Hand-over after visits to three packing firms.

All three stack cartons by hand at the end of short lines. They want a floor-standing four-axis palletizing robot arm, mid-priced: cheaper than a general-purpose robot, but built for two shifts a day. We expect to sell 400 a year.

What it must do:
- Carry 8 kg, gripper included, at 1.4 m from its turning axis.
- At 900 mm from that axis, bring the gripper's mounting face anywhere from 100 to 900 mm above the arm's foot.
- Serve a conveyor and two pallets, so it swings through at least 280 degrees, and turns a carton a quarter turn either way.
- Stack eight cartons a minute, with a quarter-turn swing between pick and place.
- Keep the carton level within half a degree, and return to a taught place within 1 mm.

What it meets on site:
- Steel plinths with four M16 threads on a 330 mm square.
- Grippers made for the ISO 9409-1-50-4-M6 flange. They need a 6 mm air line and an eight-wire M12 lead close by.
- A 230 V supply good for 3.2 kW. The controller stands in its own cabinet.
- Cardboard dust, and 5 to 40 °C.
- A hand crane that lifts 200 kg. There is no other way to get the arm onto its plinth.

When the power fails, nothing may drop. If the arm runs past the end of its travel, the customer's own fitter must have it working again within a shift.

Our works mills, turns, cuts and bends sheet, welds, paints and assembles. Around it are foundries for iron and light alloys, forges, gear cutters, grinders, moulders, extruders, and the usual dealers in drives, bearings and cable.

The designer's answer:

**Reach and what the shoulder must hold**

I start with the reach. The shoulder sits 165 mm ahead of the turning axis and 425 mm above the plinth. Upper arm and forearm are 600 mm each, and the tool axis is 132 mm beyond the wrist. With the upper arm 68° forward and the forearm 3° below level, the reach is 165 + 600 sin 68° + 600 cos 3° + 132 = 1,452 mm. The flange face lies 166 mm below the wrist pivot. At 1.4 m it can work between about 240 and 650 mm above the foot. At 900 mm it goes from about 100 mm below the foot's level to 1,040 mm above, with the forearm between 85° down and 18° up.

A carton that stays level loads the shoulder as if it hung at the wrist pivot, 1.155 m out. Carton and wrist together, about 17 kg, ask 17 × 9.81 × 1.155 = 193 N m. With the links and the elbow's drive I estimate 350 N m, to be measured. A 1.5 kW servo of 6 N m through 81 to 1 gives 6 × 81 × 0.8 = 390 N m. A 1 kW motor of the same speed gives about 250 N m and fails. A balance spring would relieve the motor, but it adds pivots and a guarded spring. I leave it out and accept that the shoulder holds at 90% of its rating at full stretch.

That thin margin decides the links' material. A kilogram at the middle of the forearm costs 8.4 N m, and iron weighs 2.7 times as much as aluminium. Five extra kilograms there would use up all I have to spare. So every casting of our own beyond the shoulder is aluminium, and iron stays in the base, the turntable and the anchor post.

**Where the elbow's motor goes**

It could sit at the shoulder and work the forearm through a crank and push rod, which takes about 8 kg off the elbow. But the elbow swings 135°, so even a centred linkage ends 22.5° from its dead point. With a 150 mm crank, the drive's 410 N m peak would put 410 / (0.15 × sin 22.5°) = 7.1 kN into the rod. I put the drive at the elbow. A 750 W servo through 81 to 1 gives 155 N m, against an estimated 120 N m to hold.

The forearm and tool lie in the waist's plane, so the upper arm stands 104 mm to one side and is twisted as well as bent. It is therefore a closed box, about 157 × 64 mm near the shoulder, with 6 mm walls. The leads run inside.

**Keeping the carton level**

A fifth servo at the wrist would do it, at the price of another reducer, brake and pair of leads, and with its mass at the worst place. I use two parallelograms in series. A rear rod runs from a post on the turntable to a plate at the elbow, and a front rod from that plate to a horn on the wrist. Both are 600 mm between centres, like the links.

The weak point is the front parallelogram. Its lever is 228 mm long and stands 37° above level. With the forearm 18° up, only 19° remain between lever and rod, and the effective arm is 75 mm. The wrist's moment of 17 × 9.81 × 0.132 = 22 N m then puts about 290 N into the rod, or 600 N if the carton's centre lies 300 mm ahead of the tool axis. If I allow 0.25 mm in each loop for bore positions and bearing play, the front one tilts the flange 0.25 / 75 rad = 0.19°. The rear one, with at least 199 mm of effective arm, adds 0.07°. Nothing is adjustable: the lever centres are held to 0.05 mm, those of rods and forearm to 0.1 mm.

This costs travel. The controller stops the forearm at 18° up, so the elbow can open fully only when the upper arm is 47° or more forward.

Each rod eye has two sealed 6004 bearings on a 20 mm pin. The rear rod bows 64 mm off its line of centres, so I size it for bending as well as for thrust.

**Waist and cables**

Ten lines must pass the waist: eight for the motors, plus the gripper's air and signals. Outside the column they would wrap round it over 320° of swing. I choose a hollow cycloidal reducer with a tube of 42 mm bore through it, and set the motor to one side on a 28 to 69 tooth spur stage. That makes 80 to 1 in all, and about 375 N m. With an estimated 60 kg m² at full reach, this gives 6.25 rad/s², and a quarter turn in 2 × √(1.57 / 6.25) = 1.0 s.

Two bundles rise through the tube. The shorter twists 160° over 545 mm, or 294° a metre, against the cable's 360°. Clips or glands grip the leads on both sides of the waist, shoulder, elbow and wrist pivot. The air union and the M12 socket are on the forearm.

The tool axis has a 400 W servo and a strain-wave gear of 50 to 1, good for 39 N m. A carton held 300 mm off the axis has about 0.9 kg m². Turning it 90° in half a second takes 0.9 × 25 = 22.5 N m.

**Running past the end**

A rigid lug would pass a full-speed blow into a casting. Each stop is therefore a 16 mm pin, pressed into its seat and covered by a polyurethane sleeve. The sleeve takes a slow overrun. At speed the pin bends and limits the force: a shoulder pin gives way at about 580 N m, which is 580 / 0.0275 = 21 kN at the middle of its contact. Pins at shoulder, elbow and elbow plate have a thread in the end for pulling them out; the waist's is driven out from below. The tool axis has no stop, and the controller alone limits it. The plate's two pins are mild steel and give way at 160 to 200 N m, to spare the plate and rear rod. These are hand sums, and I want a crash test on the first arm.

The brakes hold 10 × 81 = 810 N m at the shoulder and 3.2 × 81 = 259 N m at the elbow, both about double the load.

**Making 400 a year**

That volume pays for patterns but not for dies. The nine large shapes are sand castings with draft and machining stock, cored where they are hollow, and only seats, faces, holes and slots are machined. Welded boxes would need jigs, and would distort next to bores held to hundredths. Pins, caps, hubs and gear housings are turned; the motor pedestal, stop block and dog are milled; panels and covers are laser cut. The two waist gears are hobbed and induction hardened. Motors, reducers, bearings, seals, connectors and glands are bought.

Against dust, the pivots have sealed bearings or a lip seal, with screwed caps, and the grease rooms have lip seals and O-rings. Each reducer is greased on one side and drained on the other.

**Assembly and service**

The waist reducer is screwed under the turntable, and both are lowered onto the base and screwed from below. Centre tube, pedestal and waist motor follow, then the shoulder drive and anchor post. The upper arm arrives with its elbow drive fitted. Forearm, elbow plate and rear rod come next, then the wrist as a bench-built unit, then the front rod. The harness is then drawn in, and the connector panel closes the base. Gauge slots across each driven joint set the zeros. Two M12 eye-bolt pads on the turntable take the crane.

**Check against the brief**

- 8 kg at 1.4 m: reach met, 1,452 mm. Holding torque is 350 of 390 N m by estimate, to be tested.
- 100 to 900 mm high at 900 mm out: met, about −100 to 1,040 mm.
- Swing of 280°: met, 320°. Quarter turn of the carton: met, 180° either way.
- Eight cartons a minute: to be tested. Two swings of 1 s, four strokes of about 0.7 s and gripping come to under 6 s, against 7.5 s.
- Two shifts a day: not shown. The lives of reducers, bearings and leads, and the shoulder motor's effective torque over a cycle, must be worked out before release, then tested.
- Level within 0.5°: 0.26° by sum, to be tested under load.
- Return within 1 mm: to be tested. The spur stage's play is 0.08 mm at the flange, and one arcminute lost in the waist reducer would add 0.41 mm.
- Plinth and gripper flange: met, with four 18 mm holes on a 330 mm square, and four M6 threads on a 50 mm circle round a 31.5 mm recess. Air and signal lines: met, 6 mm and eight-pole M12, with outlets on the forearm 0.3 to 0.4 m from the flange.
- 230 V, 3.2 kW: estimated at 3,180 W, to be tested. The motors' ratings add up to 4.15 kW, so they may not all run at full power together. The controller must cap the total, drive losses included, and that cap has yet to be worked out.
- Dust and 5 to 40 °C: to be tested.
- 200 kg crane: met by estimate, 150 kg.
- No drop on power failure: the brakes hold a standing arm by sum. Stopping from speed is to be tested, and the grip on the carton rests with the customer's gripper. We therefore release the arm only for grippers that keep hold with current and air both gone, tested with a full carton, and the manual must say so.
- Working again within a shift: to be tested with the crash test.
- Mid price: not costed.

design.py (build123d, millimetres) builds the pieces and their assembly, and ends with product, the parts list, where each made piece names the folder of its shop programs. Its other words: bodies: what moves as one, the first standing still; joins: how the copies of a body hold; joints: a tree, each at 0 in the pose drawn; stops: copies that meet at the end of a range; loops: pins that close a linkage; couples: gears, screws, belts and cables; cables: drawn only; order: each copy with the way it comes from, and how far; show: about six seconds of the product at work; stands: false if it is held, hung or bolted down; mounted: what a wall, door or bench holds; yearly: how many are made in a year; spec: the ratings, loads, sizes and flows of such a product; drives: what moves each axis; tools: tool points with their payload; unit: two parts of one bought reducer or screw; tolerances: datums, sizes and fits that matter, by piece. Part 1 of 5:

FILE: design.py
"""Four-axis palletizing arm: 8 kg at 1.4 m. Two parallelograms keep the tool flange level."""
import math
from bisect import bisect
from collections import namedtuple
from functools import cache
from itertools import accumulate

from build123d import *


# ---- Skeleton. Links are built flat: x along the link, z along their pivots, toward the shoulder motor's side.
SHOULDER_X, SHOULDER_Z = 165, 425
ARM = 600  # upper arm, forearm and both rods, between centres
LEAN, RISE = 13.5, 15
REAR_LEVER = (-283, 158)  # shoulder to anchor pin, and elbow to the plate's rear pin
FRONT_LEVER = (182, 138)  # elbow to the plate's front pin, and wrist pivot to horn pin
TOOL_X = 132  # wrist pivot to axis 4
WAIST_RANGE, TOOL_RANGE = 160, 180
SHOULDER_FORWARD, SHOULDER_BACK = 68, 23  # from upright
ELBOW_SHUT, ELBOW_OPEN = 70, 65  # from square
OVERRUN = 1  # degrees from the end of a range to its buffer
DRAFT = 1.5
SLOPE = math.tan(math.radians(DRAFT))
LEAD_IN = 0.5
EDGE_BREAK = 0.4  # on the cut edges that a hand meets
PLAY = 0.03  # off a pilot or pin that slides into an H7 bore
CLOSE_PLAY = 0.01  # off the pilots that centre the strain wave gear, in H6 bores
PRESS = 0.02  # interference on a bearing's ring or a pin that is pressed in (N7, m6)
LIGHT_PRESS = 0.03  # on a taper roller bearing's cup in aluminium, which grows more when warm (P7)
PITCH = {3: 0.5, 4: 0.7, 5: 0.8, 6: 1, 8: 1.25, 10: 1.5, 12: 1.75}
CLEAR = {3: 3.4, 4: 4.5, 5: 5.5, 6: 6.6, 8: 9, 10: 11, 12: 13.5}
HEAD = {3: 5.5, 4: 7, 5: 8.5, 6: 10, 8: 13, 10: 16, 12: 18}  # ISO 4762
SUNK_HEAD = {3: 6.72, 4: 8.96, 8: 17.92}  # ISO 10642
KEY = {3: 2.5, 4: 3, 5: 4, 6: 5, 8: 6, 10: 8, 12: 10}


def polar(r, angle, at=(0, 0)):
    return (at[0] + r * math.cos(math.radians(angle)), at[1] + r * math.sin(math.radians(angle)))


def plus(a, b):
    return (a[0] + b[0], a[1] + b[1])


def circle_of(pcd, count, start=0, at=(0, 0)):
    return [polar(pcd / 2, start + 360 * k / count, at) for k in range(count)]


def coved(a, radius, b):
    """Two circles (x, y, r) of an outline, with the hollow arc that runs from one into the other."""
    ra, rb, d = a[2] + radius, b[2] + radius, math.dist(a[:2], b[:2])
    way = math.degrees(math.atan2(b[1] - a[1], b[0] - a[0]) - math.acos((ra * ra + d * d - rb * rb) / (2 * ra * d)))
    return [a, (*polar(ra, way, a), -radius), b]


def row_at(rows, x):
    """A beam's edges and half thickness at x, on curves through its rows that never overshoot them."""
    rates = [[(v - u) / (b[0] - a[0]) for u, v in zip(a, b)] for a, b in zip(rows, rows[1:])]
    slopes = [rates[0], *([2 * p * q / (p + q) if p * q > 0 else 0 for p, q in zip(a, b)] for a, b in zip(rates, rates[1:])), rates[-1]]
    k = min(bisect([r[0] for r in rows], x), len(rows) - 1) - 1
    h = rows[k + 1][0] - rows[k][0]
    t = (x - rows[k][0]) / h
    return [(1 + 2 * t) * (1 - t) ** 2 * a + t * (1 - t) ** 2 * h * p + t * t * (3 - 2 * t) * b + t * t * (t - 1) * h * q for a, b, p, q in zip(rows[k], rows[k + 1], slopes[k], slopes[k + 1])][1:]


def top(z):
    """A face that looks along +z."""
    return Plane.XY.offset(z)


def under(z):
    """A face that looks along -z; its y is the piece's -y."""
    return Plane((0, 0, z), x_dir=(1, 0, 0), z_dir=(0, 0, -1))


def flipped(spots):
    return [(x, -y) for x, y in spots]


# face: the plane that they are drilled from. kind: drill (through), tap (blind), tap through, ream (blind), ream through, blind (drilled only).
# sink: (diameter, depth) of a counterbore, or (diameter, 0) of a 90 degree countersink. pitch: of a fine thread.
Holes = namedtuple("Holes", "face spots d depth kind sink pitch", defaults=("drill", None, None))
# A groove in a face for an O-ring of that bore.
Groove = namedtuple("Groove", "face at bore")
CORD, GROOVE_W, GROOVE_DEPTH = 2, 2.5, 1.6  # squeezed 20%, filled 79%
# Each axis has a milled slot in both of its links; at its zero a flat gauge drops into the two.
Slot = namedtuple("Slot", "face start end")
SLOT_W, SLOT_DEPTH = 6, 4
# Each stop is a tough, headless pin, pressed into a bored seat. A polyurethane sleeve covers all of it that stands out, and takes a slow overrun alone.
# A blow at speed bends the pin, which limits the force on the castings; it is then drawn out by the thread in its end, and renewed.
Buffer = namedtuple("Buffer", "od length sunk")
STOP_PIN, SLEEVE_GRIP, PULLER = 16, 0.4, (8, 12)  # the thread in its end, and its depth
SHOULDER_BUFFER, ELBOW_BUFFER = Buffer(48, 43, 35), Buffer(36, 34, 44)  # on the same pin of 42CrMo4, which bends at 580 N m: 21 to 32 kN
PLATE_BUFFER = Buffer(32, 28, 26)  # on a pin of mild steel, which bends at 200 N m and so spares the elbow plate and the rear rod
WAIST_BUFFER = Buffer(24, 38, 30)  # its pin is driven out from below
DOWEL, SLIP_REAMER = (8, 24), 8.1  # the stop block and the dog need no exact place, so they slip on to their dowels
# Rubber-lined steel P-clips: the bundle, the band's width and thickness, the rubber under it, the screw, from the bundle's axis to the screw.
Clip = namedtuple("Clip", "d wide band liner screw reach")
HARNESS_CLIP, WRIST_CLIP = Clip(18, 15, 1, 1.8, 6, 17), Clip(14, 12, 0.8, 1.5, 5, 14)
CABLE_GLAND, GLAND_PITCH, GLAND_BOSS_R = (25, 8, 29, 27), 1.5, 18  # M25 x 1.5: thread and its length, across flats, height


def pin_size(buffer):
    return STOP_PIN, buffer.sunk + buffer.length


def stop_gap(half, buffer, r):
    """The angle from a stop's pin to the middle of a lug that touches its sleeve."""
    return math.degrees(math.asin((half + buffer.od / 2) / r))


def clip_legs(clip):
    """Their thickness under the screw's head."""
    return 2 * clip.band + 0.2


def clip_axis(clip):
    """The bundle's height above the face."""
    return clip.d / 2 + clip.liner + clip.band


SHOULDER = (SHOULDER_X, SHOULDER_Z)
ELBOW = polar(ARM, 90 + LEAN, SHOULDER)
WRIST = polar(ARM, RISE, ELBOW)
ANCHOR, REAR_PIN = plus(SHOULDER, REAR_LEVER), plus(ELBOW, REAR_LEVER)
FRONT_PIN, HORN_PIN = plus(ELBOW, FRONT_LEVER), plus(WRIST, FRONT_LEVER)

# ---- Bought drives
# Two-stage cycloidal reducers of the 50C (hollow), 40E and 20E class; carrier sizes and hole patterns differ from maker to maker.
# z = 0 is the carrier's face, +z the motor's side.
Reducer = namedtuple("Reducer", "od spigot flange length pcd count screw carrier out_pcd out_screw bore sun planet ratio")
RV50 = Reducer(222, 182, (24, 46), 60, 200, 8, 10, 148, 116, 10, 57, 46, 18, 32.54)
RV40 = Reducer(190, 160, (14, 38), 62, 175, 16, 8, 128, 100, 12, 38, 9, 22, 81)
RV20 = Reducer(145, 124, (12, 32), 54, 135, 16, 6, 105, 76, 10, 22, 9, 16.5, 81)
CARRIER_OUT, CARRIER_PLATE, CARRIER_PILOT = 6, 22, 3  # it stands out of the case; its plate; the recess that centres it
CRANK_D, THROW, PLANET_W = 14, 1.2, 9
INPUT_SHAFT_END, INPUT_SCREW_SEAT = 63, 8  # where the motor's shaft ends in an input gear, and its screw bears
# AC servo motors. z = 0 is the flange's face, the shaft points to -z.
Motor = namedtuple("Motor", "side length pilot spigot pcd screw flange shaft out key")
M130 = Motor(130, 210, 110, 5, 145, 8, 13, 22, 55, 6)
M80 = Motor(80, 165, 70, 3, 90, 6, 8, 19, 35, 6)
M60 = Motor(60, 155, 50, 3, 70, 5, 7, 14, 30, 5)
STATOR, BRAKE, ENCODER = (0.16, 0.55), (0.66, 0.79), (0.84, 0.95)  # shares of a motor's length
SOCKET_THREADS, SOCKET_H = (16, 12), 8  # power M16 x 1, encoder M12 x 1: neither takes the other's plug
MOTOR_SEAL_W = 5
ENCODER_BOX = (76, 174)  # the shoulder motor's narrow end: its side, and where it begins
WAIST_SOCKETS = [(17, -65, 182), (-17, -65, 182)]  # power, encoder
SHOULDER_SOCKETS = [(-65, 0, 140), (-38, 0, 194)]
ELBOW_SOCKETS = [(0, 40, 80), (0, 40, 145)]
TOOL_SOCKETS = [(9, 30, 114), (-11, 30, 142)]
POWER_PLUG, SMALL_POWER_PLUG, SMALL_PLUG = (20, 84, SOCKET_THREADS[0]), (19, 50, SOCKET_THREADS[0]), (17, 68, SOCKET_THREADS[1])  # barrel's diameter and length, thread
PLUG_AXIS = 19  # above the motor's side

# ---- Base
FOOT, FOOT_T, FOOT_R, BASE_PARTING = 400, 20, 22, 12
BASE_H, COLUMN_R, FLARE_R, FLARE_Z, BEAD_Z = 205, 135, 147, 117, 144
BASE_WALL, WELL_R = 8, 121
FOOT_POCKET = (368, 157, 32, 28, 11)  # under the foot: across, inner radius, ribs, pads, depth
DECK = (132, 152)  # its two machined faces
FLOOR_GRID, FLOOR_BOSS = 330, (44, 23)
BOX_X, BOX_HALF, BOX_TOP, BOX_SHOULDER, BOX_CHAMFER = -251, 100, 124, 83, 20
PANEL_HALF, BOX_TAPER = 130, (-190, -160)  # the box is wider at its panel, and narrows between these x
BOX_OPENING = (222, 22, 110)  # width, from z, to z
FRONT_BOSS = (177, 60, 86)  # to x, width, height
STOP_PAD_Z, STOP_X, STOP_ROOF_Z = 127, -168, BOX_OPENING[2]
STOP_BLOCK, KNOCK_OUT_D = (-230, -152, 100, 35), 10  # from x, to x, width, height; under the pin
FLOOR_HOLES = Holes(top(FLOOR_BOSS[1]), circle_of(FLOOR_GRID * math.sqrt(2), 4, 45), 18, FLOOR_BOSS[1])  # M16
FLOOR_DOWELS = Holes(under(0), [(0, 182), (0, -182)], 12, 12, "ream")
STOP_BLOCK_TAPS = Holes(top(STOP_PAD_Z), [(x, y) for x in (-214, STOP_X) for y in (37, -37)], 10, STOP_PAD_Z - STOP_ROOF_Z, "tap through")
STOP_BLOCK_DOWELS = Holes(top(STOP_PAD_Z), [(-186, 22), (-186, -22)], DOWEL[0], DOWEL[1] / 2, "ream")
PANEL = Plane((BOX_X, 0, 0), x_dir=(0, -1, 0), z_dir=(-1, 0, 0))  # the box's rear face: y is up
PANEL_T, DOOR_T = 4, 4
PANEL_TAPS = Holes(PANEL, [(s * x, y) for s in (1, -1) for x, y in ((119, 26), (119, 74), (45, 115.5))], 4, 8, "tap")
CONNECTOR_Y, CONNECTOR_X = 68, (14, 84)  # power, signal: with room between them for hoods and levers
CONNECTOR_CUT, CONNECTOR_SCREWS, CONNECTOR_FLANGE, LEVER_W = (35, 52), (32, 70), (43, 80, 4), 56  # heavy connector, size 6B
DOOR_AT, DOOR_OPENING, DOOR = (-81, 66), (44, 68), (54, 94)
DRAIN_AT, UNION_AT, SIGNAL_AT = ((-35, y) for y in (38, 64, 90))
AIR_TUBE, DRAIN_TUBE, SIGNAL_THREAD = 6, 8, 12
BOARD, BOARD_T, BOARD_AT, STANDOFF = (40, 38), 1.6, (0, 12), 6
BOARD_HOLES = [(-15.5, 14.5), (15.5, -14.5)]
CELL_AT, CELL_D, CELL_L, CLIP_SCREW_AT = (0, -25), 14.5, 25, (0, -12.5)  # half-AA lithium cell

# ---- Waist
TUBE_OD, TUBE_ID, TUBE_TOP, TUBE_FLANGE = 50, 42, 269, (76, 6)
TUBE_GROOVE = (46, 3.3, 141)  # O-ring 46 x 2.5: root, width, from z
TUBE_BUSH = (38, 12, 4)  # in each end of the tube: bore, shank, head
TUBE_TAPS = Holes(under(DECK[0]), circle_of(64, 4, 45), 5, 12, "tap")  # blind: there is grease above
EARTH_TAP = Holes(under(DECK[0]), [(-58, 0)], 5, 10, "tap")
DISC_R, DISC_Z, LIP_TOP, DISC_TOP, DISC_CROWN_R = 134, 207, 219, 266, 112
CASE_SEAT_Z = DECK[1] + RV50.flange[1]
GEAR_ROOM_R, GEAR_ROOM_TOP, GEAR_ROOM_RIM = 87, 243, (121, 228)
MODULE, PINION_TEETH, WHEEL_TEETH, BACKLASH = 1.5, 28, 69, 0.05
GEAR_CENTRES = MODULE * (PINION_TEETH + WHEEL_TEETH) / 2
WAIST_MOTOR_ANGLE = 254
WAIST_MOTOR_AT = polar(GEAR_CENTRES, WAIST_MOTOR_ANGLE)
WHEEL_Z, WHEEL_W, WHEEL_BORE, WHEEL_PILOT, WHEEL_COLLAR = 225, 14, 53, (66, 3), (65, 3)
PINION_W, PINION_NECK, PINION_HUB, PINION_L = 16, (36, 24), 43, 65  # the hub ends with the motor's key, so a stylus reaches the keyway's flanks
PINION_Z, PINION_HOLE, PINION_SINK, END_WASHER = WHEEL_Z - (PINION_W - WHEEL_W) / 2, 16, (23, 11), (6.4, 22, 4)
GEAR_BEARING, GEAR_FLOAT, WAIST_SEAL = (60, 78, 10), 0.5, (50, 62, 7)
GEAR_RELIEF = (72, 1.5)  # in both bearings' seats, so that each shoulder touches the outer ring only
GEAR_BEARING_Z = WHEEL_Z + WHEEL_W + WHEEL_COLLAR[1]
GEAR_SEAT_Z = GEAR_BEARING_Z + GEAR_BEARING[2] + GEAR_FLOAT
PEDESTAL_Z, PEDESTAL_H, PEDESTAL_PLATE, PEDESTAL_NECK = 262, 46, (132, 20), 80
PEDESTAL_ROUND = 10  # on the plate's lower edge, which overhangs the centre tube
PINION_SEAT = PEDESTAL_Z + PEDESTAL_H - M130.out - PINION_Z  # an end screw draws this floor of its bore against the motor's shaft
PINION_POCKET, PINION_POCKET_Z, PEDESTAL_BORE, PEDESTAL_SPIGOT = 51, 221, 46.5, 4
PEDESTAL_SCREWS, PEDESTAL_SEAT_Y = circle_of(64, 4, 45), -28
WHEEL_SCREWS = circle_of(78, 6)
DOG_LUG, POINTER = (160, 76, 232, 217), (-150, 10, 211, 217)  # to x, width, z at its root and tip; to x, width, from z, to z
DOG = (141, 165, 186, 76, 23, 7)  # from x, step, to x, width, height, tongue
DOG_SCREWS, DOG_DOWELS = [(151, 27), (151, -27)], [(149, 10), (149, -10)]
VENT_BOSS = (18, -130, 252)  # under the pedestal: diameter, to y, z
DRAIN_R, DRAIN_ANGLE = 49, 150
LOOP_D, CLIP_POST = 16, (10, 15, 10)  # the sleeve over the elbow; a hexagon standoff: across flats, height, stud
# Each clip: its screw's place, and the way that its bundle runs, in degrees. The base's screws lie under two of the stop block's, whose holes pass the driver.
BASE_CLIPS = [((STOP_X, -37), 0), ((STOP_X, 37), 17)]
DISC_CLIPS = [((35, 37), 243), ((50, -94), 297), ((-85, 65), 126)]  # two for the near bundle; the far one's stands on the standoff
HUB_CLIP = ((53, -HARNESS_CLIP.reach), 0)
CHEEK_CLIP, SPARE_TAP = ((142, -47), 70), (165, -50)  # the spare thread is for the gripper's lines

# ---- Shoulder. Depths are the product's y.
RING_R, RECESS_R, RING_Y, MOTOR_SEAT_Y = 115, 104, -85, -52
WEB_Y, CHEEK_Y, EAR_Y = (-74, 14), 28, 63
SHOULDER_OUT_Y = CHEEK_Y + RV40.flange[1]
SHOULDER_ROOM = (150, -31, 214)  # diameter, to y, diameter behind the threads
EAR_ANGLE, EAR, EAR_STOP_R, POST_STOP_R, STOP_BOSS_R = 297, (154, 32, 12), 126, 146, 23  # a lug: to r, width, cove
STOP_LUG, STOP_LUG_Z = (154, 40, 14), (-27, 29)  # on the upper arm's hub
EAR_GAP, POST_GAP = (stop_gap(STOP_LUG[1] / 2, SHOULDER_BUFFER, r) + OVERRUN for r in (EAR_STOP_R, POST_STOP_R))
STOP_LUG_ANGLE = EAR_ANGLE - EAR_GAP - (SHOULDER_BACK - LEAN)
FRONT_STOP = polar(EAR_STOP_R, EAR_ANGLE, SHOULDER)
REAR_STOP = polar(POST_STOP_R, STOP_LUG_ANGLE - SHOULDER_FORWARD - LEAN - POST_GAP, SHOULDER)
POST_SCREWS, POST_DOWELS = [(x, z) for z in (386, 424) for x in (0, 36)], [(-10, 405), (-10, 450)]
POST_T, POST_W, POST_FOOT_Z, POST_ARM_Z, POST_STEP_Z, POST_END_X = 20, 60, 362, 484, 500, 52
POST_PARTING_Y = CHEEK_Y + 3
# Two pads with M12 threads for eye bolts (DIN 580), one on each side of the centre of gravity: from x, to x, from z, to z, the thread's x.
LIFT_PADS, LIFT_Y = [(-17, 17, 440, 515, 0), (153, 212, 520, 543, 195)], 13

# ---- Arms. Rows: x, the two edges, half the thickness.
UPPER_ARM_Y, ARM_WALL, FULLNESS = 104, 6, 6
UPPER_ROWS = [(0, -89, 87, 32), (100, -86, 71, 32), (195, -75, 60, 31), (285, -66, 53, 30), (380, -63, 51, 30), (480, -64, 55, 30), (540, -68, 62, 30), (600, -71, 71, 30)]
HUB_R, HUB_RECESS_R, HUB_WEB, HEAD_R, ARM_BACK = 92, 72, 22, 76, -34
ARM_SEAT = UPPER_ARM_Y - SHOULDER_OUT_Y
ELBOW_OUT_Y = 40
HEAD_SEAT = UPPER_ARM_Y - ELBOW_OUT_Y - RV20.flange[1]
HEAD_ROOM = (108, -8)  # diameter, to z
PORT_D, WRIST_PORT_X, WRIST_PORT_Y, ARM_ROOM_END = 24, 510, 61, 516
MOTOR_GLAND_AT, GLAND_CORE = (400, -6), 19  # the elbow motor's leads leave the arm here
ZERO_MARK = (126, 146, 2, 20, 37)  # two blocks with the zero groove between them: from x, to x, from y, to y, to z
HEAD_MARK = (478, 508, -11, 26)  # the block for the elbow's zero groove: from x, to x, from y, to y
HUB_NIPPLE_X, COVER_PLUG = -40, (20, 24)  # the plug over that nipple: hole, head
COVER_R, COVER_T, GROMMET = 87, 2, (30, 24, 38)  # grommet: hole, bore, outside
CONDUIT_X, CONDUIT_Z, CONDUIT_D, CONDUIT_BORE, CONDUIT_ENDS = 458, HEAD_SEAT + 15, 20, 17, (-74, 56)
GLAND = (26, 10, 14)  # it grips the leads at the conduit's front end: diameter, length on the conduit and beyond it
CLIPS = [(-42, -63, -32), (42, 30, 56)]  # each clip: its screw, from, to
FORE_ROWS = [(0, -75, 75, 33), (100, -68, 68, 33), (230, -56, 56, 32), (340, -47, 47, 31), (460, -43, 43, 30), (560, -39, 39, 29), (600, -35, 35, 29)]
ROOT_R, ROOT_RECESS_R, ROOT_FRONT, ROOT_BACK, ROOT_WEB = 78, 65, 42, -36, 18
NOSE_R, NOSE_HALF, FORE_ROOM_END = 38, 44, 556
FORE_PORT = (190, 84)  # the core's slot in the underside, which is plugged: x, length
# Two glands on the far wall: the elbow's loop never crosses the forearm's plane, and the wrist's starts so near its pivot that its span hardly changes.
LOOP_GLAND_AT, WRIST_GLAND_AT, FORE_GLAND_Z = (250, 14), (535, 0), -36
ELBOW_LUG_ANGLE, ELBOW_STOP_R, ELBOW_LUG, ELBOW_LUG_Z = 208, 97, (111, 28, 14), (-31, 6)
# Two strikers on the forearm's far side meet the stop on the upper arm: one stands on that lug, the other on a sloping foot.
STRIKER_W, STRIKER_END, STRIKER_FOOT = (ELBOW_LUG[1], 36), -58, (5, -31)  # the foot: its spread, from z
STRIKER_GAPS = [stop_gap(w / 2 - (UPPER_ARM_Y - HEAD_SEAT - ELBOW_BUFFER.length) * SLOPE, ELBOW_BUFFER, ELBOW_STOP_R) + OVERRUN for w in STRIKER_W]
STRIKER_ANGLES = ELBOW_LUG_ANGLE, ELBOW_LUG_ANGLE + ELBOW_OPEN + ELBOW_SHUT + sum(STRIKER_GAPS)
ELBOW_STOP = polar(ELBOW_STOP_R, ELBOW_LUG_ANGLE - 90 + ELBOW_OPEN + STRIKER_GAPS[0], (ARM, 0))
PIN_BOSS_R, PLATE_BOSS_R = 20, 16  # round a stop's pin in the upper arm, and in the elbow plate
UNION_X, SIGNAL_X, UNION_Z = 400, 440, -33
ROOT_PORT = (32, 81, -31)  # the elbow's grease leaves through the root's web: from r, to r, z

# ---- Levelling linkage
LUG_T, EYE_R, EYE_T, EYE_GAP, EYE_LIP, LIP_D = 28, 31, 30, 2, 4, 36
ROD_BEARING, PIN_HEAD, RETAINER = (20, 42, 12), (26, 3), (46, 7)  # 6004-2RS
CAP_T, ROD_CAP_D, ROD_CAP_SCREWS = 7, 59, circle_of(50, 4, 45)
ROD_HALF, BAND_W, REAR_BAND_X, FRONT_BAND_X = 9, 14, 322, 315
ROD_POCKET = (44, 6, 4, 2)  # both faces are sunk on each side of the band: from each eye's centre, rim, depth, run of the walls
ROD_NECK = (48, 60, 8, 5)  # the blend into each eye: length, cove, half thickness, edge
REAR_ROWS = [(0, -24, 24), (50, 2, 53), (100, 19, 70), (195, 34, 85), (287, 38, 90), (378, 32, 83), (465, 17, 67), (540, -6, 46), (600, -24, 24)]
FRONT_ROWS = [(0, -21, 21), (150, -20, 20), (300, -19.5, 19.5), (450, -19, 19), (600, -19, 19)]
PLATE_Y, PLATE_HALF, PLATE_END_R = -58, 9, 29
PLATE_HUB_R, PLATE_HUB_BACK, PLATE_HUB_FRONT, ELBOW_CAP_D, ELBOW_CAP_SCREWS = 46, -46, 28, 86, circle_of(75, 8, 22.5)
PLATE_OUTLINE = [(0, 0, 42), *coved((*FRONT_LEVER, PLATE_END_R - 1), 1400, (*REAR_LEVER, PLATE_END_R - 1))]
PLATE_WINDOW = [(-63, 58, 20), (0, 0, -49), (54, 62, 16), (96, 101, 21), (-158, 105, 19)]
TAPER, ELBOW_SEAL, HUB_RIB = (30, 55, 17, 13), (40, 62, 7), (48, 20)  # 32006: bore, outside, width, outer ring
ELBOW_FLANGE, ELBOW_PILOT, ELBOW_LAND, ELBOW_THREAD = (98, 12), (36, 4), 44, (30, 1.5, 9)
LOCK_NUT = (45, 38, 7)  # KM6: outside, face, width
# Two stops on the plate's back keep the forearm 17 degrees short of the front parallelogram's dead point, and off the tool motor.
FORE_UP, FORE_DOWN, PLATE_STOP_Z = 20, 105, -20  # degrees from level (the controller ends at 18 and 85); the face of their bosses
RISE_STOP_X = 165  # the forearm's back meets the first so far from the elbow
RISE_STOP = polar(row_at(FORE_ROWS, RISE_STOP_X)[1] + PLATE_BUFFER.od / 2, FORE_UP + 90, polar(RISE_STOP_X, FORE_UP))
HANG_STOP_ANGLE, HANG_LUG_W, HANG_LUG_Z = 162, 20, 35  # a lug under the forearm's root meets the second
HANG_STOP = polar(ELBOW_STOP_R, HANG_STOP_ANGLE)
HANG_LUG_ANGLE = HANG_STOP_ANGLE + FORE_DOWN + stop_gap(HANG_LUG_W / 2, PLATE_BUFFER, ELBOW_STOP_R)
LUG_NEAR_Y, LUG_FAR_Y = PLATE_Y - LUG_T / 2, PLATE_Y + LUG_T / 2
FRONT_ROD_Y, REAR_ROD_Y = LUG_NEAR_Y - EYE_GAP - EYE_T / 2, LUG_FAR_Y + EYE_GAP + EYE_T / 2
POST_LUG_Y = REAR_ROD_Y + EYE_T / 2 + EYE_GAP

# ---- Wrist. Heights are from its pivot.
CHEEK_IN, CHEEK_OUT, PIVOT_FACE, PIVOT_BOSS_R = 48, 65, 67, 37
WRIST_BOTTOM, WRIST_FLOOR, WRIST_HALF, MOTOR_PAD_D = -86, -54, 65, 82
PIVOT_END, HORN_END, WRIST_CHIN = (0, 0, 40), (*FRONT_LEVER, 31), (TOOL_X + 43, -32, 20)
WRIST_SOLE = [(TOOL_X - 56, WRIST_BOTTOM + 1, 6), (TOOL_X + 59, WRIST_BOTTOM + 1, 6)]
WRIST_OUTLINE = [*WRIST_SOLE, *coved(WRIST_CHIN, 500, HORN_END), *coved(HORN_END, 380, PIVOT_END)[1:]]
FAR_OUTLINE = [*WRIST_SOLE, *coved(WRIST_CHIN, 130, PIVOT_END)]
WRIST_WINDOW = [(84, 30, 20), (108, 13, 22), (136, 15, 23), (141, 60, 24)]
WRIST_BEARING, WRIST_CAP_D, WRIST_CAP_SCREWS = (25, 47, 12), 64, circle_of(55, 6, 30)  # 6005-2RS
FLOATING_BEARING = (25, 42, 9)  # 6905-2RS, which slides in the far cheek
WRIST_HEAD, WRIST_WASHER, WRIST_COLLAR = (32, 3), (32, 6), (41, 8)  # a spacer's collar centres it in the cheek until the shaft is in
WRIST_CAP_SEAT = 2
WRIST_RACE_Z = PIVOT_FACE - WRIST_CAP_SEAT - WRIST_BEARING[2]
GEAR_RINGS = [(130, 21), (126, 9)]  # the gear housing's steps: diameter, height
BEARING_RINGS = [(126, 6), (118, 19), (98, 15)]
GEAR_SPIGOT, GEAR_ROOM, CUP_ROOM, SPLINE_SEAT = (92, 9), 17, 66, 2
THIN_CORD, THIN_DEPTH, MOTOR_REBATE, FLANGE_O_RING = 1.5, 1.2, 54, 5  # O-rings round the tool motor's pilot and each of the flange's screws: squeezed 20%
TOOL_NIPPLE_Z, TOOL_OUTLET_Z = -15, -73  # grease goes into the gear housing, and out above the gear
HOUSING_SCREWS, FLUTE_D = circle_of(116, 12, 15), 8
SW_OD, SW_W, SW_PCD, SW_L, SW_PD, SW_BOSS, SW_BORE, SW_BPCD, SW_P, SW_HUB, SW_RATIO = 85, 10, 75, 37, 63.5, 40, 20, 30, 5.2, 25.1, 50  # strain wave set 25
CR_D, CR_OD, CR_B, CR_PITCH, CR_ROLLER, CR_PCI, CR_PCO, CR_SINK = 35, 95, 15, 66, 6, 45, 83, 4.4  # crossed roller bearing
CR_INNER_SCREWS, CR_OUTER_SCREWS = circle_of(CR_PCI, 8, 22.5), circle_of(CR_PCO, 8, 22.5)
SPLINE_SCREWS, CUP_SCREWS, CUP_SCREW = circle_of(SW_PCD, 12), circle_of(SW_BPCD, 8), 6
GEAR_HOUSING_H, BEARING_HOUSING_H = sum(h for _, h in GEAR_RINGS), sum(h for _, h in BEARING_RINGS)
BEARING_SUNK, TOOL_SEAL, HUB_D = 4, (60, 80, 8), 56
SPLINE_Z = WRIST_BOTTOM + SPLINE_SEAT
CUP_Z, CUP_BOSS_T, CUP_WASHER_T = SPLINE_Z + SW_P + SW_W - SW_L, 5.3, 2
BEARING_TOP = WRIST_BOTTOM - GEAR_HOUSING_H - BEARING_SUNK
HUB_H = CUP_Z - BEARING_TOP
TOOL_Z, TOOL_DISC = -166, (92, 3)
TOOL_FACE, TOOL_RECESS, TOOL_PCD = (63, 6), (31.5, 6), 50  # ISO 9409-1-50-4-M6
FLANGE_H = BEARING_TOP - CR_B - TOOL_Z


# ---- Hole patterns, each in its piece's coordinates
def carrier_screws(rv):
    """Two groups of three, clear of the crankshafts."""
    return [polar(rv.out_pcd / 2, a) for a in (60, 90, 120, 240, 270, 300)]


def case_screws(rv, start=0, at=(0, 0)):
    return circle_of(rv.pcd, rv.count, start + 180 / rv.count, at)


def motor_screws(m, at=(0, 0)):
    return circle_of(m.pcd, 4, 45, at)


def near(y):
    """An upright face that looks toward -y; its y is the product's z."""
    return Plane.XZ.offset(-y)


def far(y):
    """An upright face that looks toward +y; its y is the product's -z."""
    return Plane((0, y, 0), x_dir=(1, 0, 0), z_dir=(0, 1, 0))


def radial(r, angle, z, at=(0, 0)):
    return Plane((*polar(r, angle, at), z), x_dir=(0, 0, 1), z_dir=(*polar(1, angle), 0))


def on_disc(x, y):
    """The turntable's top, which falls away to both sides."""
    return Plane((x, y, DISC_TOP - abs(y) * SLOPE), x_dir=(1, 0, 0), z_dir=(0, math.copysign(SLOPE, y), 1))


def under_forearm(x, length):
    """The forearm's underside, which slopes; it looks into the forearm."""
    y0, y1 = (row_at(FORE_ROWS, x + s * length / 2)[0] for s in (-1, 1))
    return Plane((x, (y0 + y1) / 2, 0), x_dir=(length, y1 - y0, 0), z_dir=(y0 - y1, length, 0))


def stop_seat(mouth, spot, buffer):
    return Holes(mouth, [spot], STOP_PIN - PRESS, buffer.sunk)


def gland_taps(face, spots):
    return Holes(face, spots, CABLE_GLAND[0], CABLE_GLAND[1] + 6, "tap through", pitch=GLAND_PITCH)


def sealed_holes(face, rv, depth):
    """A carrier's screws pass its grease, so each has an O-ring at the face."""
    return Holes(face, carrier_screws(rv), CLEAR[rv.out_screw], depth, sink=(SCREW_O_RING[rv.out_screw] + 2 * CORD, GROOVE_DEPTH))


def outlet(face, spot, depth, kind="tap"):
    """The port that is opened while grease is pumped in: DIN 906 M8 x 1."""
    return Holes(face, [spot], 8, depth, kind, pitch=1)


SCREW_O_RING = {10: 11, 12: 14}
# Grease goes in on one side of each reducer and out on the other. Waist: pedestal to deck and panel. Shoulder: upper arm's hub to motor's seat. Elbow: head to forearm's root. Tool: gear housing to wrist body.
GREASE_WAY = 6
DECK_HOLES = sealed_holes(top(DECK[1]), RV50, DECK[1] - DECK[0])
BOX_FLOOR = BASE_PARTING + BASE_WALL
BASE_CLIP_TAPS = Holes(under(FOOT_POCKET[4]), flipped(spot for spot, _ in BASE_CLIPS), HARNESS_CLIP.screw, BOX_FLOOR - FOOT_POCKET[4], "tap through")
DISC_CLIP_TAPS = [Holes(on_disc(*spot), [(0, 0)], HARNESS_CLIP.screw, 11.5, "tap") for spot, _ in DISC_CLIPS]  # blind: there is grease below
WAIST_OUTLET = outlet(near(VENT_BOSS[1]), (WAIST_MOTOR_AT[0], VENT_BOSS[2]), 10)  # it lets the air out at the first filling
WAIST_VENT = Holes(WAIST_OUTLET.face, WAIST_OUTLET.spots, GREASE_WAY, math.ceil(WAIST_MOTOR_AT[1] - PINION_POCKET / 2 - VENT_BOSS[1]) + 1)
DRAIN_TAP = Holes(under(DECK[0]), flipped([polar(DRAIN_R, DRAIN_ANGLE)]), 10, 8, "tap", pitch=1)
DRAIN_WAY = Holes(DRAIN_TAP.face, DRAIN_TAP.spots, GREASE_WAY, DECK[1] - DECK[0])
DRAIN_CHANNEL = Slot(top(DECK[1]), polar(TUBE_OD / 2 - SLOT_W, DRAIN_ANGLE), polar(DRAIN_R + 1, DRAIN_ANGLE))
WAIST_CASE_TAPS = Holes(under(CASE_SEAT_Z), flipped(case_screws(RV50, WAIST_MOTOR_ANGLE)), 10, 20, "tap")
DOG_TAPS = Holes(under(DISC_Z), DOG_SCREWS, 8, 18, "tap through")
DOG_DOWEL_HOLES = Holes(under(DISC_Z), DOG_DOWELS, DOWEL[0], 10, "ream")  # each dowel is caught between two blind holes
LIFT_TAPS = [Holes(top(z), [(x, LIFT_Y)], 12, 21, "tap") for *_, z, x in LIFT_PADS]
PEDESTAL_TAPS = Holes(top(PEDESTAL_Z), [plus(WAIST_MOTOR_AT, p) for p in PEDESTAL_SCREWS], 5, 10, "tap")
LIP_TAPS = [Holes(radial(DISC_R, 270 + a, (DISC_Z + LIP_TOP) / 2), [(0, 0)], 6, 8, "tap", sink=(7, 0)) for a in (-23, 23)]
SHOULDER_CASE_TAPS = Holes(far(CHEEK_Y), flipped(case_screws(RV40, 0, SHOULDER)), 8, 18, "tap")
SHOULDER_MOTOR_TAPS = Holes(near(MOTOR_SEAT_Y), motor_screws(M130, SHOULDER), 8, 14, "tap")
POST_TAPS = Holes(far(CHEEK_Y), flipped(POST_SCREWS), 10, 17, "tap")
POST_DOWEL_HOLES = Holes(far(CHEEK_Y), flipped(POST_DOWELS), DOWEL[0], DOWEL[1] / 2, "ream")
EAR_SEAT = stop_seat(far(EAR_Y), *flipped([FRONT_STOP]), SHOULDER_BUFFER)
SHOULDER_OUTLET = outlet(near(MOTOR_SEAT_Y), polar(80, 90, SHOULDER), SHOULDER_ROOM[1] - MOTOR_SEAT_Y + 2, "tap through")
PEDESTAL_HOLES = Holes(top(PEDESTAL_H - M130.spigot - 1), PEDESTAL_SCREWS, CLEAR[5], PEDESTAL_H - M130.spigot - 1, sink=(10, 7))
PEDESTAL_MOTOR_TAPS = Holes(top(PEDESTAL_H), motor_screws(M130), 8, PEDESTAL_PLATE[1], "tap through")
PEDESTAL_GREASE = Holes(radial(PEDESTAL_NECK / 2 - 1, 270, 8), [(0, 0)], 6, 17, "tap through", (12, -3))
WHEEL_HOLES = Holes(top(WHEEL_W), WHEEL_SCREWS, CLEAR[5], WHEEL_W, sink=(10, 5.5))
TUBE_HOLES = Holes(under(-TUBE_FLANGE[1]), TUBE_TAPS.spots, CLEAR[5], TUBE_FLANGE[1])
BLOCK_HOLES = Holes(top(STOP_BLOCK[3]), STOP_BLOCK_TAPS.spots, CLEAR[10], STOP_BLOCK[3], sink=(18, 11))
BLOCK_PINS = Holes(under(0), STOP_BLOCK_DOWELS.spots, SLIP_REAMER, DOWEL[1] - STOP_BLOCK_DOWELS.depth + 1, "ream")
BLOCK_SEAT = stop_seat(top(STOP_BLOCK[3]), (STOP_X, 0), WAIST_BUFFER)
BLOCK_KNOCK_OUT = Holes(top(STOP_BLOCK[3]), BLOCK_SEAT.spots, KNOCK_OUT_D, STOP_BLOCK[3])
DOG_HOLES = Holes(under(-DOG[4]), DOG_SCREWS, CLEAR[8], DOG[4], sink=(15, 10))
DOG_PINS = Holes(top(0), DOG_DOWELS, SLIP_REAMER, DOWEL[1] - DOG_DOWEL_HOLES.depth + 1, "ream")
POST_BACK, POST_LUG = 3 - POST_T, POST_PARTING_Y - POST_LUG_Y
POST_HOLES = Holes(under(POST_BACK), flipped(POST_SCREWS), CLEAR[10], POST_T)
POST_PINS = Holes(top(3), POST_DOWELS, DOWEL[0], POST_T, "ream through")
POST_STOP_SEAT = stop_seat(under(POST_PARTING_Y - EAR_Y), *flipped([REAR_STOP]), SHOULDER_BUFFER)  # through: the pin stands on the cheek
HUB_HOLES = sealed_holes(top(ARM_SEAT), RV40, HUB_WEB)
SHOULDER_GREASE = Holes(under(ARM_SEAT - HUB_WEB), [(HUB_NIPPLE_X, 0)], 6, HUB_WEB, "tap through")
COVER_TAPS = Holes(under(ARM_BACK), circle_of(161, 6, 30), 4, 10, "tap")
HEAD_CASE_TAPS = Holes(top(HEAD_SEAT), case_screws(RV20, 0, (ARM, 0)), 6, 18, "tap")
HEAD_MOTOR_TAPS = Holes(under(ARM_BACK), motor_screws(M80, (ARM, 0)), 6, 14, "tap")
HEAD_GREASE = Holes(under(ARM_BACK), [(ARM + 49, 0)], 6, HEAD_ROOM[1] - ARM_BACK + 1, "tap through")
HEAD_STOP_SEAT = stop_seat(top(HEAD_SEAT), ELBOW_STOP, ELBOW_BUFFER)
HUB_CLIP_TAP = Holes(under(ARM_SEAT - HUB_WEB), flipped([HUB_CLIP[0]]), HARNESS_CLIP.screw, 11.5, "tap")
MOTOR_GLAND_TAP = gland_taps(under(ARM_BACK), flipped([MOTOR_GLAND_AT]))
CLIP_TAPS = Holes(top(HEAD_SEAT), [(CONDUIT_X, c[0]) for c in CLIPS], 4, 13, "tap through")
ROOT_SEAT, ROOT_FLOOR = -ELBOW_OUT_Y, ROOT_WEB - ELBOW_OUT_Y
ROOT_HOLES = sealed_holes(under(ROOT_SEAT), RV20, ROOT_WEB)
ROOT_OUTLET = outlet(radial(ROOT_PORT[1], 180, ROOT_PORT[2]), (0, 0), 11)
ROOT_WAYS = [Holes(ROOT_OUTLET.face, [(0, 0)], GREASE_WAY, ROOT_PORT[1] - ROOT_PORT[0] + 2, "blind"), Holes(under(ROOT_SEAT), [(-ROOT_PORT[0], 0)], GREASE_WAY - 1, ROOT_PORT[2] - ROOT_SEAT - 2, "blind")]
UNION_TAPS = Holes(under(UNION_Z), [(UNION_X, 0), (SIGNAL_X, 0)], SIGNAL_THREAD, 10, "tap through", pitch=1)
FORE_GLAND_TAPS = gland_taps(under(FORE_GLAND_Z), flipped([LOOP_GLAND_AT, WRIST_GLAND_AT]))
ELBOW_SHAFT_HOLES = Holes(top(ELBOW_FLANGE[1]), carrier_screws(RV20), CLEAR[10], ELBOW_FLANGE[1])
PLATE_CAP_TAPS = Holes(top(PLATE_HUB_FRONT), ELBOW_CAP_SCREWS, 3, 10, "tap")
PLATE_STOP_SEATS = [stop_seat(under(PLATE_STOP_Z), spot, PLATE_BUFFER) for spot in flipped([RISE_STOP, HANG_STOP])]
J4 = Plane((TOOL_X, WRIST_BOTTOM, 0), x_dir=(1, 0, 0), z_dir=(0, -1, 0))  # the wrist body's underside
HOUSING_TAPS = Holes(J4, HOUSING_SCREWS, 4, 11, "tap")
TOOL_MOTOR_TAPS = Holes(-J4.offset(WRIST_BOTTOM - WRIST_FLOOR), motor_screws(M60), 5, 10.5, "tap")  # blind: there is grease below
TOOL_OUTLET = outlet(Plane((TOOL_X - WRIST_HALF + 1, TOOL_OUTLET_Z, 0), x_dir=(0, 1, 0), z_dir=(-1, 0, 0)), (0, 0), 10)
TOOL_VENT = Holes(TOOL_OUTLET.face, [(0, 0)], GREASE_WAY, WRIST_HALF - GEAR_SPIGOT[0] / 2)
TOOL_GREASE = Holes(radial(GEAR_RINGS[0][0] / 2, 90, TOOL_NIPPLE_Z), [(0, 0)], 6, 8, "tap")
TOOL_GREASE_WAY = Holes(TOOL_GREASE.face, [(0, 0)], 4, (GEAR_RINGS[0][0] - CUP_ROOM) / 2 + 1)
WRIST_CAP_TAPS = [Holes(face, WRIST_CAP_SCREWS, 3, 10, "tap") for face in (top(PIVOT_FACE), under(-PIVOT_FACE))]
CHEEK_CLIP_TAPS = Holes(under(-CHEEK_OUT), flipped([CHEEK_CLIP[0], SPARE_TAP]), WRIST_CLIP.screw, 9.5, "tap")
GEAR_HOUSING_HOLES = Holes(top(0), HOUSING_SCREWS, CLEAR[4], GEAR_HOUSING_H)
SPLINE_TAPS = Holes(top(SPLINE_SEAT), SPLINE_SCREWS, 4, 8, "tap")
BEARING_HOUSING_HOLES = Holes(under(-BEARING_RINGS[0][1]), HOUSING_SCREWS, CLEAR[4], BEARING_RINGS[0][1], sink=(FLUTE_D, -BEARING_RINGS[1][1]))
BEARING_TAPS = Holes(top(-BEARING_SUNK - CR_B), CR_OUTER_SCREWS, 4, 7, "tap")
OUTPUT_HOLES = Holes(top(HUB_H), CR_INNER_SCREWS, CLEAR[4], HUB_H, sink=(8, HUB_H - 4))
OUTPUT_TAPS = Holes(top(HUB_H), CUP_SCREWS, CUP_SCREW, 10.5, "tap")
FLANGE_HOLES = Holes(under(0), CR_INNER_SCREWS, CLEAR[4], FLANGE_H, sink=(8, FLANGE_H - 19))
FLANGE_SEALS = Holes(top(FLANGE_H), CR_INNER_SCREWS, FLANGE_O_RING + 2 * THIN_CORD, THIN_DEPTH)
FLANGE_TAPS = Holes(under(0), circle_of(TOOL_PCD, 4, 45), 6, 10, "tap")
FLANGE_PIN = Holes(under(0), [(TOOL_PCD / 2, 0)], 6, 7, "ream")
PIN_TAP_DEPTH = 16
ON_PANEL = top(PANEL_T)
CONNECTOR_TAPS = Holes(ON_PANEL, [(x + i * CONNECTOR_SCREWS[0] / 2, CONNECTOR_Y + j * CONNECTOR_SCREWS[1] / 2) for x in CONNECTOR_X for i in (1, -1) for j in (1, -1)], 4, PANEL_T, "tap through")
DOOR_SCREWS = [(0, 40), (0, -40)]
DOOR_TAPS = Holes(ON_PANEL, [plus(DOOR_AT, p) for p in DOOR_SCREWS], 4, PANEL_T, "tap through")
PANEL_UNION_TAPS = [Holes(ON_PANEL, [spot], d, PANEL_T, "tap through", pitch=1) for spot, d in ((DRAIN_AT, DRAIN_TUBE + 6), (UNION_AT, AIR_TUBE + 6), (SIGNAL_AT, SIGNAL_THREAD))]
DOOR_INNER_TAPS = Holes(top(DOOR_T), [*(plus(BOARD_AT, p) for p in BOARD_HOLES), CLIP_SCREW_AT], 3, DOOR_T, "tap through")
PEDESTAL_GROOVES = [Groove(under(0), (0, 0), 72), Groove(top(PEDESTAL_H), (0, 0), M130.pilot + 4)]
SHOULDER_GROOVE = Groove(near(MOTOR_SEAT_Y), SHOULDER, M130.pilot + 4)
HEAD_GROOVE = Groove(under(ARM_BACK), (ARM, 0), M80.pilot + 4)
HOUSING_GROOVE = Groove(top(0), (0, 0), 100)  # in the upper face of the gear housing and of the bearing housing
# Zeros: waist straight ahead, upper arm upright, forearm square to it, the tool's pin hole forward.
BASE_ZERO, DISC_ZERO = Slot(top(BASE_H), (0, DISC_R + SLOT_W), (0, WELL_R - 1)), Slot(under(DISC_Z), (0, -DISC_R - SLOT_W), (0, -WELL_R))
RING_ZERO = Slot(top(LIFT_PADS[1][3]), (SHOULDER_X, CHEEK_Y + SLOT_W), (SHOULDER_X, 2))
ARM_ZEROS = [Slot(top(ZERO_MARK[4]), (x0 - 4, 0), (x1 + 1, 0)) for x0, x1 in (ZERO_MARK[:2], HEAD_MARK[:2])]
ROOT_ZERO = Slot(under(ROOT_BACK), (0, ROOT_R + SLOT_W), (0, ROOT_R - 11))
HOUSING_ZERO = Slot(under(-BEARING_HOUSING_H), (0, -BEARING_RINGS[2][0] / 2 - SLOT_W), (0, -TOOL_DISC[0] / 2))
FLANGE_ZERO = Slot(under(TOOL_FACE[1]), (0, -TOOL_DISC[0] / 2 - SLOT_W), (0, 2 - TOOL_DISC[0] / 2))
# The castings' machined faces whose edges are broken.
BASE_FACES = [under(0), top(FLOOR_BOSS[1]), top(STOP_PAD_Z), PANEL]
TURNTABLE_FACES = [under(DISC_Z), far(CHEEK_Y), far(EAR_Y), near(MOTOR_SEAT_Y), *(taps.face for taps in LIFT_TAPS)]
UPPER_ARM_FACES = [top(ARM_SEAT + CARRIER_PILOT), top(HEAD_SEAT), under(ARM_BACK)]
FOREARM_FACES = [under(ROOT_SEAT - CARRIER_PILOT), under(FORE_GLAND_Z), under(UNION_Z), under(-NOSE_HALF), top(NOSE_HALF)]
POST_FACES = [top(POST_LUG), POST_PINS.face, POST_STOP_SEAT.face]
PLATE_FACES = [top(PLATE_HUB_FRONT), top(LUG_T / 2), under(PLATE_HUB_BACK), under(-LUG_T / 2), under(PLATE_STOP_Z)]
ROD_FACES = [top(EYE_T / 2), under(-EYE_T / 2)]
WRIST_FACES = [J4, top(PIVOT_FACE), top(-LUG_NEAR_Y), under(-PIVOT_FACE), under(-LUG_FAR_Y)]


def cap_holes(spots):
    return Holes(top(CAP_T), spots, CLEAR[3], CAP_T, sink=(SUNK_HEAD[3], 0))


def eye_taps(x, way):
    return Holes(top(EYE_T / 2) if way > 0 else under(-EYE_T / 2), [plus((x, 0), p) for p in ROD_CAP_SCREWS], 3, 10, "tap")


# ---- Features
def pitch_of(h):
    return h.pitch or PITCH[h.d]


def drilled_depth(h):
    """How deep the full diameter of a blind hole's drill goes."""
    return h.depth + (3 * pitch_of(h) if h.kind == "tap" else 1.5)


def drill_size(h):
    return round(h.d - pitch_of(h) + 0.01, 1) if "tap" in h.kind else h.d - 0.2 if "ream" in h.kind else h.d


def turned(*points):
    """A half section (radius, z), revolved."""
    with BuildPart() as part:
        with BuildSketch(Plane.XZ):
            with BuildLine():
                Polyline(*points, close=True)
            make_face()
        revolve(axis=Axis.Z)
    return part.part


def ring(bore, od, low, high):
    return turned((bore / 2, low), (od / 2, low), (od / 2, high), (bore / 2, high))


def seat(d, mouth, floor):
    """A bore with its lead-in, to be cut away."""
    way = math.copysign(1, floor - mouth)
    return turned((0, mouth - way * 0.01), (d / 2 + LEAD_IN + 0.01, mouth - way * 0.01), (d / 2, mouth + way * LEAD_IN), (d / 2, floor), (0, floor))


def drill(*patterns):
    """Cuts hole patterns in the part that is being built. A counterbore of negative depth is a spot face that clears so much above."""
    for h in patterns:
        r, core = h.d / 2, drill_size(h) / 2
        mouth = [(0, 0.01), (r, 0.01)]
        if h.sink:
            s, deep = h.sink[0] / 2, h.sink[1]
            mouth = [(0, max(-deep, 0.01)), (s, max(-deep, 0.01)), (s, min(-deep, 0)), (r, r - s if deep == 0 else min(-deep, 0))]
        if h.kind in ("tap", "ream", "blind"):
            step = [(r, -h.depth), (core, -h.depth)] if core < r else []
            point = core / math.tan(math.radians(118 if h.kind == "blind" else 140) / 2)
            end = [*step, (core, -drilled_depth(h)), (0, -drilled_depth(h) - point)]
        else:
            end = [(r, -h.depth - 0.01), (0, -h.depth - 0.01)]
        cutter = turned(*mouth, *end)
        with Locations(*(h.face.location * Pos(*p) for p in h.spots)):
            add(cutter, mode=Mode.SUBTRACT)

def cut_grooves(*grooves):
    """Cuts O-ring grooves in the part that is being built."""
    for g in grooves:
        cutter = ring(g.bore + CORD - GROOVE_W, g.bore + CORD + GROOVE_W, -GROOVE_DEPTH, 0.01)
        with Locations(g.face.location * Pos(*g.at)):
            add(cutter, mode=Mode.SUBTRACT)


def cut_stop_seats(*seats):
    """Cuts the seats of stop pins in the part that is being built."""
    for h in seats:
        cutter = seat(h.d, 0, -h.depth)
        with Locations(h.face.location * Pos(*h.spots[0])):
            add(cutter, mode=Mode.SUBTRACT)


def cut_slots(*slots):
    """Cuts round-ended slots in the part that is being built."""
    for s in slots:
        with BuildSketch(s.face) as outline:
            SlotCenterPoint([(a + b) / 2 for a, b in zip(s.start, s.end)], s.end, SLOT_W)
        extrude(outline.sketch, -SLOT_DEPTH, mode=Mode.SUBTRACT)


def faces_in(shape, planes):
    """A shape's flat faces that lie in these planes, and look their way."""
    flats = shape.faces().filter_by(GeomType.PLANE)
    return [face for plane in planes for face in flats if plane.contains(face.center(), 0.001) and face.normal_at().dot(plane.z_dir) > 0.9999]


def rims(shape, planes, openings=False):
    """The edges round those faces, and round their openings if so asked. A sliver is broken along with its neighbours."""
    return [edge for face in faces_in(shape, planes) for edge in (face if openings else face.outer_wire()).edges() if edge.length > 1]


def belt(circles):
    """The outline that a belt takes, anticlockwise, round circles (x, y, r); it lies on the far side of those with a negative r."""
    pairs = list(zip(circles, circles[1:] + circles[:1]))
    ways = [math.degrees(math.atan2(b[1] - a[1], b[0] - a[0]) + math.asin(max(-1, min(1, round((a[2] - b[2]) / math.dist(a[:2], b[:2]), 12))))) for a, b in pairs]
    with BuildSketch() as outline:
        with BuildLine():
            for k, (a, b) in enumerate(pairs):
                turn = (ways[k] - ways[k - 1]) % 360 - (360 if a[2] < 0 else 0)
                ThreePointArc(*(polar(a[2], ways[k - 1] + turn * t - 90, a) for t in (0, 0.5, 1)))
                ends = polar(a[2], ways[k] - 90, a), polar(b[2], ways[k] - 90, b)
                if math.dist(*ends) > 0.001:
                    Line(*ends)
        make_face()
    face = outline.face()
    return face if face.normal_at().Z > 0 else -face


def pad(x0, x1, y0, y1, r):
    return belt([(x0 + r, y0 + r, r), (x1 - r, y0 + r, r), (x1 - r, y1 - r, r), (x0 + r, y1 - r, r)])


def coved_lug(ring_r, size, angle):
    """A ring with a lug, whose flanks run into it in coves."""
    tip, wide, cove = size
    root = math.sqrt((ring_r + cove) ** 2 - (wide / 2 + cove) ** 2)
    flank = [(root, wide / 2 + cove, -cove), (tip - 4, wide / 2 - 4, 4)]
    return Rot(0, 0, angle) * belt([(0, 0, ring_r), *((x, -y, r) for x, y, r in flank), *flank[::-1]])


def drawn(outline, start, end, radius=0):
    """An outline at z = start, drawn to z = end with draft, and rounded there."""
    with BuildPart() as part:
        extrude(outline, abs(end - start), taper=DRAFT)
        if radius:
            fillet(part.faces().sort_by(Axis.Z)[-1].edges(), radius)
    return Pos(0, 0, start) * (part.part if end > start else part.part.mirror(Plane.XY))


def drafted(outline, low, high, edges=(0, 0), parting=0):
    """An outline at the parting, drawn out to both sides with draft; edges: the radii at its low and high face."""
    with BuildPart() as part:
        for end, radius in zip((low, high), edges):
            if end != parting:
                add(drawn(outline, parting, end, radius))
    return part.part


def boss(r, low, high, edges=(0, 0), parting=0):
    """A round boss with draft, r at the parting; edges: the radii at its low and high face."""
    at = lambda z: (r - abs(z - parting) * SLOPE, z)
    with BuildPart() as part:
        with BuildSketch(Plane.XZ) as section:
            Polygon((0, low), *map(at, [low, parting, high] if low < parting < high else [low, high]), (0, high), align=None)
            for z, radius in zip((low, high), edges):
                if radius:
                    fillet(section.vertices().sort_by_distance((*at(z), 0))[0], radius)
        revolve(axis=Axis.Z)
    return part.part


def beam_section(x, y0, y1, half, n):
    """A full oval across x, with draft from z = 0."""
    y, wide, edges = (y0 + y1) / 2, (y1 - y0) / 2, []
    lean = 1.5 * SLOPE * half
    turns = [k * math.pi / 400 for k in range(401)]
    rise = [abs(math.sin(t)) ** (2 / n) if 0 < k < 400 else 0 for k, t in enumerate(turns)]
    for high in (half, -half):
        fine = [Vector(x, y + (wide - lean * r) * math.copysign(abs(math.cos(t)) ** (2 / n), math.cos(t)), high * r) for t, r in zip(turns, rise)]
        run = [0, *accumulate((b - a).length for a, b in zip(fine, fine[1:]))]
        spots = [(bisect(run, s := run[-1] * k / 16) - 1, s) for k in range(1, 16)]
        points = [fine[0], *(fine[i] + (fine[i + 1] - fine[i]) * ((s - run[i]) / (run[i + 1] - run[i])) for i, s in spots), fine[-1]]
        ways = [Vector(0, -lean, way * high).normalized() * (run[-1] / 16) for way in (1, -1)]
        edges.append(Edge.make_spline(points, ways, parameters=list(range(17)), scale=False))
    return Wire(edges)


def beam(rows, start, end, wall=0, n=FULLNESS):
    """A link's flowing body from start to end; with wall, the room inside it."""
    count = max(round((end - start) / 40), 1)
    stations = [start + (end - start) * k / count for k in range(count + 1)]
    return Solid.make_loft([beam_section(x, y0 + wall, y1 - wall, half - wall, n) for x in stations for y0, y1, half in [row_at(rows, x)]])


def gear_outline(teeth):
    """Involute teeth of 20 degrees, one of them on +x."""
    pitch_r = MODULE * teeth / 2
    base_r, tip_r, root_r = pitch_r * math.cos(math.radians(20)), pitch_r + MODULE, pitch_r - 1.25 * MODULE
    roll = lambda r: math.tan(a := math.acos(min(base_r / r, 1))) - a
    half = lambda r: math.degrees((math.pi * MODULE / 2 - BACKLASH) / (2 * pitch_r) + roll(pitch_r) - roll(r))
    radii = [root_r + (tip_r - root_r) * k / 5 for k in range(6)]
    with BuildSketch() as outline:
        with BuildLine():
            for k in range(teeth):
                a, step = 360 * k / teeth, 360 / teeth
                Spline(*(polar(r, a - half(r)) for r in radii))
                ThreePointArc(*(polar(tip_r, a + s * half(tip_r)) for s in (-1, 0, 1)))
                Spline(*(polar(r, a + half(r)) for r in radii[::-1]))
                ThreePointArc(polar(root_r, a + half(root_r)), polar(root_r, a + step / 2), polar(root_r, a + step - half(root_r)))
        make_face()
    return outline.sketch


# ---- Castings. A piece's body is its outer shape, with stock on the faces that are machined; its room is what the core leaves hollow.
def box_outline(half, inset=0):
    """The connector box, seen from behind."""
    half, low, high = half - inset, BASE_PARTING + inset, BOX_TOP - inset
    side = [(half, low), (half - 2, BOX_SHOULDER - inset / 4), (half - 2 - BOX_CHAMFER + inset / 2, high)]
    with BuildSketch() as outline:
        Polygon(*side, *((-x, y) for x, y in side[::-1]), align=None)
        fillet(outline.vertices().filter_by_position(Axis.Y, low + 1, high + 1), 6)
    return outline.sketch


def connector_box(start, inset=0):
    """From x = start into the column; with inset, the room inside it."""
    ends = [x - inset / 2 for x in BOX_TAPER]
    wide, narrow = (PANEL.offset(BOX_X - x) * box_outline(half, inset) for x, half in zip(ends, (PANEL_HALF, BOX_HALF)))
    with BuildPart() as box:
        loft([wide, narrow], ruled=True)
        extrude(wide, ends[0] - start)
        extrude(narrow, ends[1] + 80)
    return box.part


def foot_pockets():
    across, inner, rib, pads, _ = FOOT_POCKET
    with BuildSketch() as pockets:
        Rectangle(across, across)
        Circle(inner, mode=Mode.SUBTRACT)
        for angle in (0, 90):
            Rectangle(FOOT, rib, angle, mode=Mode.SUBTRACT)
        with Locations(*FLOOR_HOLES.spots):
            Circle(pads, mode=Mode.SUBTRACT)
        fillet(pockets.vertices(), 6)
    return pockets.faces()


def base_body(stock=0):
    with BuildPart() as base:
        add(drafted(pad(-FOOT / 2, FOOT / 2, -FOOT / 2, FOOT / 2, FOOT_R), -stock, FOOT_T, (0, 4), BASE_PARTING))
        with BuildSketch(Plane.XZ) as column:
            Polygon((0, FOOT_T - 1), (FLARE_R + 28, FOOT_T - 1), (FLARE_R + 28, FOOT_T), (FLARE_R + 3, FOOT_T), (COLUMN_R + 1, FLARE_Z), (COLUMN_R + 0.3, BEAD_Z), (COLUMN_R - 1, BEAD_Z + 2),
                    (COLUMN_R - 2.2, BASE_H - 8), (COLUMN_R - 7 - stock * 0.65, BASE_H + stock), (WELL_R + stock * SLOPE, BASE_H + stock), (WELL_R - 1.5, DECK[1] - 3), (0, DECK[1] - 3), align=None)
            fillet(column.vertices().sort_by_distance((FLARE_R + 3, FOOT_T, 0))[0], 22)
            fillet(column.vertices().sort_by_distance((WELL_R - 1.5, DECK[1] - 3, 0))[0], 5)
        revolve(axis=Axis.Z)
        add(boss(RV50.carrier / 2 + 8, DECK[1] - 4, DECK[1] + CARRIER_PILOT + stock, parting=DECK[1] - 4))
        add(connector_box(BOX_X - stock))
        add(drafted(pad(STOP_BLOCK[0] - 3, STOP_BLOCK[1] + 3, -STOP_BLOCK[2] / 2 - 3, STOP_BLOCK[2] / 2 + 3, 6), BOX_TOP - 1, STOP_PAD_Z + stock, parting=BOX_TOP - 1))
        add(drafted(pad(100, FRONT_BOSS[0], -FRONT_BOSS[1] / 2, FRONT_BOSS[1] / 2, 8), FOOT_T - 1, FRONT_BOSS[2], (0, 3), FOOT_T - 1))
        with Locations(*FLOOR_HOLES.spots):
            add(boss(FLOOR_BOSS[0] / 2, FOOT_T - 1, FLOOR_BOSS[1] + stock, parting=FOOT_T - 1))
        for pocket in foot_pockets():
            add(drawn(pocket, -5, FOOT_POCKET[4], 3), mode=Mode.SUBTRACT)
    return base.part


def base_room(stock=0, past=1):
    with BuildPart() as room:
        add(connector_box(BOX_X + 14, BASE_WALL))
        add(drawn(pad(BOX_X, -70, -STOP_BLOCK[2] / 2 - 8, STOP_BLOCK[2] / 2 + 8, 6), BOX_TOP, STOP_ROOF_Z, 4), mode=Mode.SUBTRACT)  # the roof is thick under the stop block
        with BuildSketch(Plane.XZ) as bell:
            Polygon((0, -past), (FLARE_R + 3 - BASE_WALL + FOOT_T / 7, -past), (FLARE_R + 3 - BASE_WALL + FOOT_T / 7, 0), (COLUMN_R - BASE_WALL - 1.5, DECK[0] + 4), (76, DECK[0] + 4), (72, DECK[0]),
                    *([(72 - stock, DECK[0] - stock)] if stock else []), (0, DECK[0] - stock), align=None)
            fillet(bell.vertices().sort_by_distance((COLUMN_R - BASE_WALL, DECK[0] + 4, 0))[0], 8)
        revolve(axis=Axis.Z)
        with BuildSketch(PANEL.offset(past)):
            with Locations((0, (BOX_OPENING[1] + BOX_OPENING[2]) / 2)):
                RectangleRounded(BOX_OPENING[0], BOX_OPENING[2] - BOX_OPENING[1], 8)
        extrude(amount=-past - 20)
    return room.part
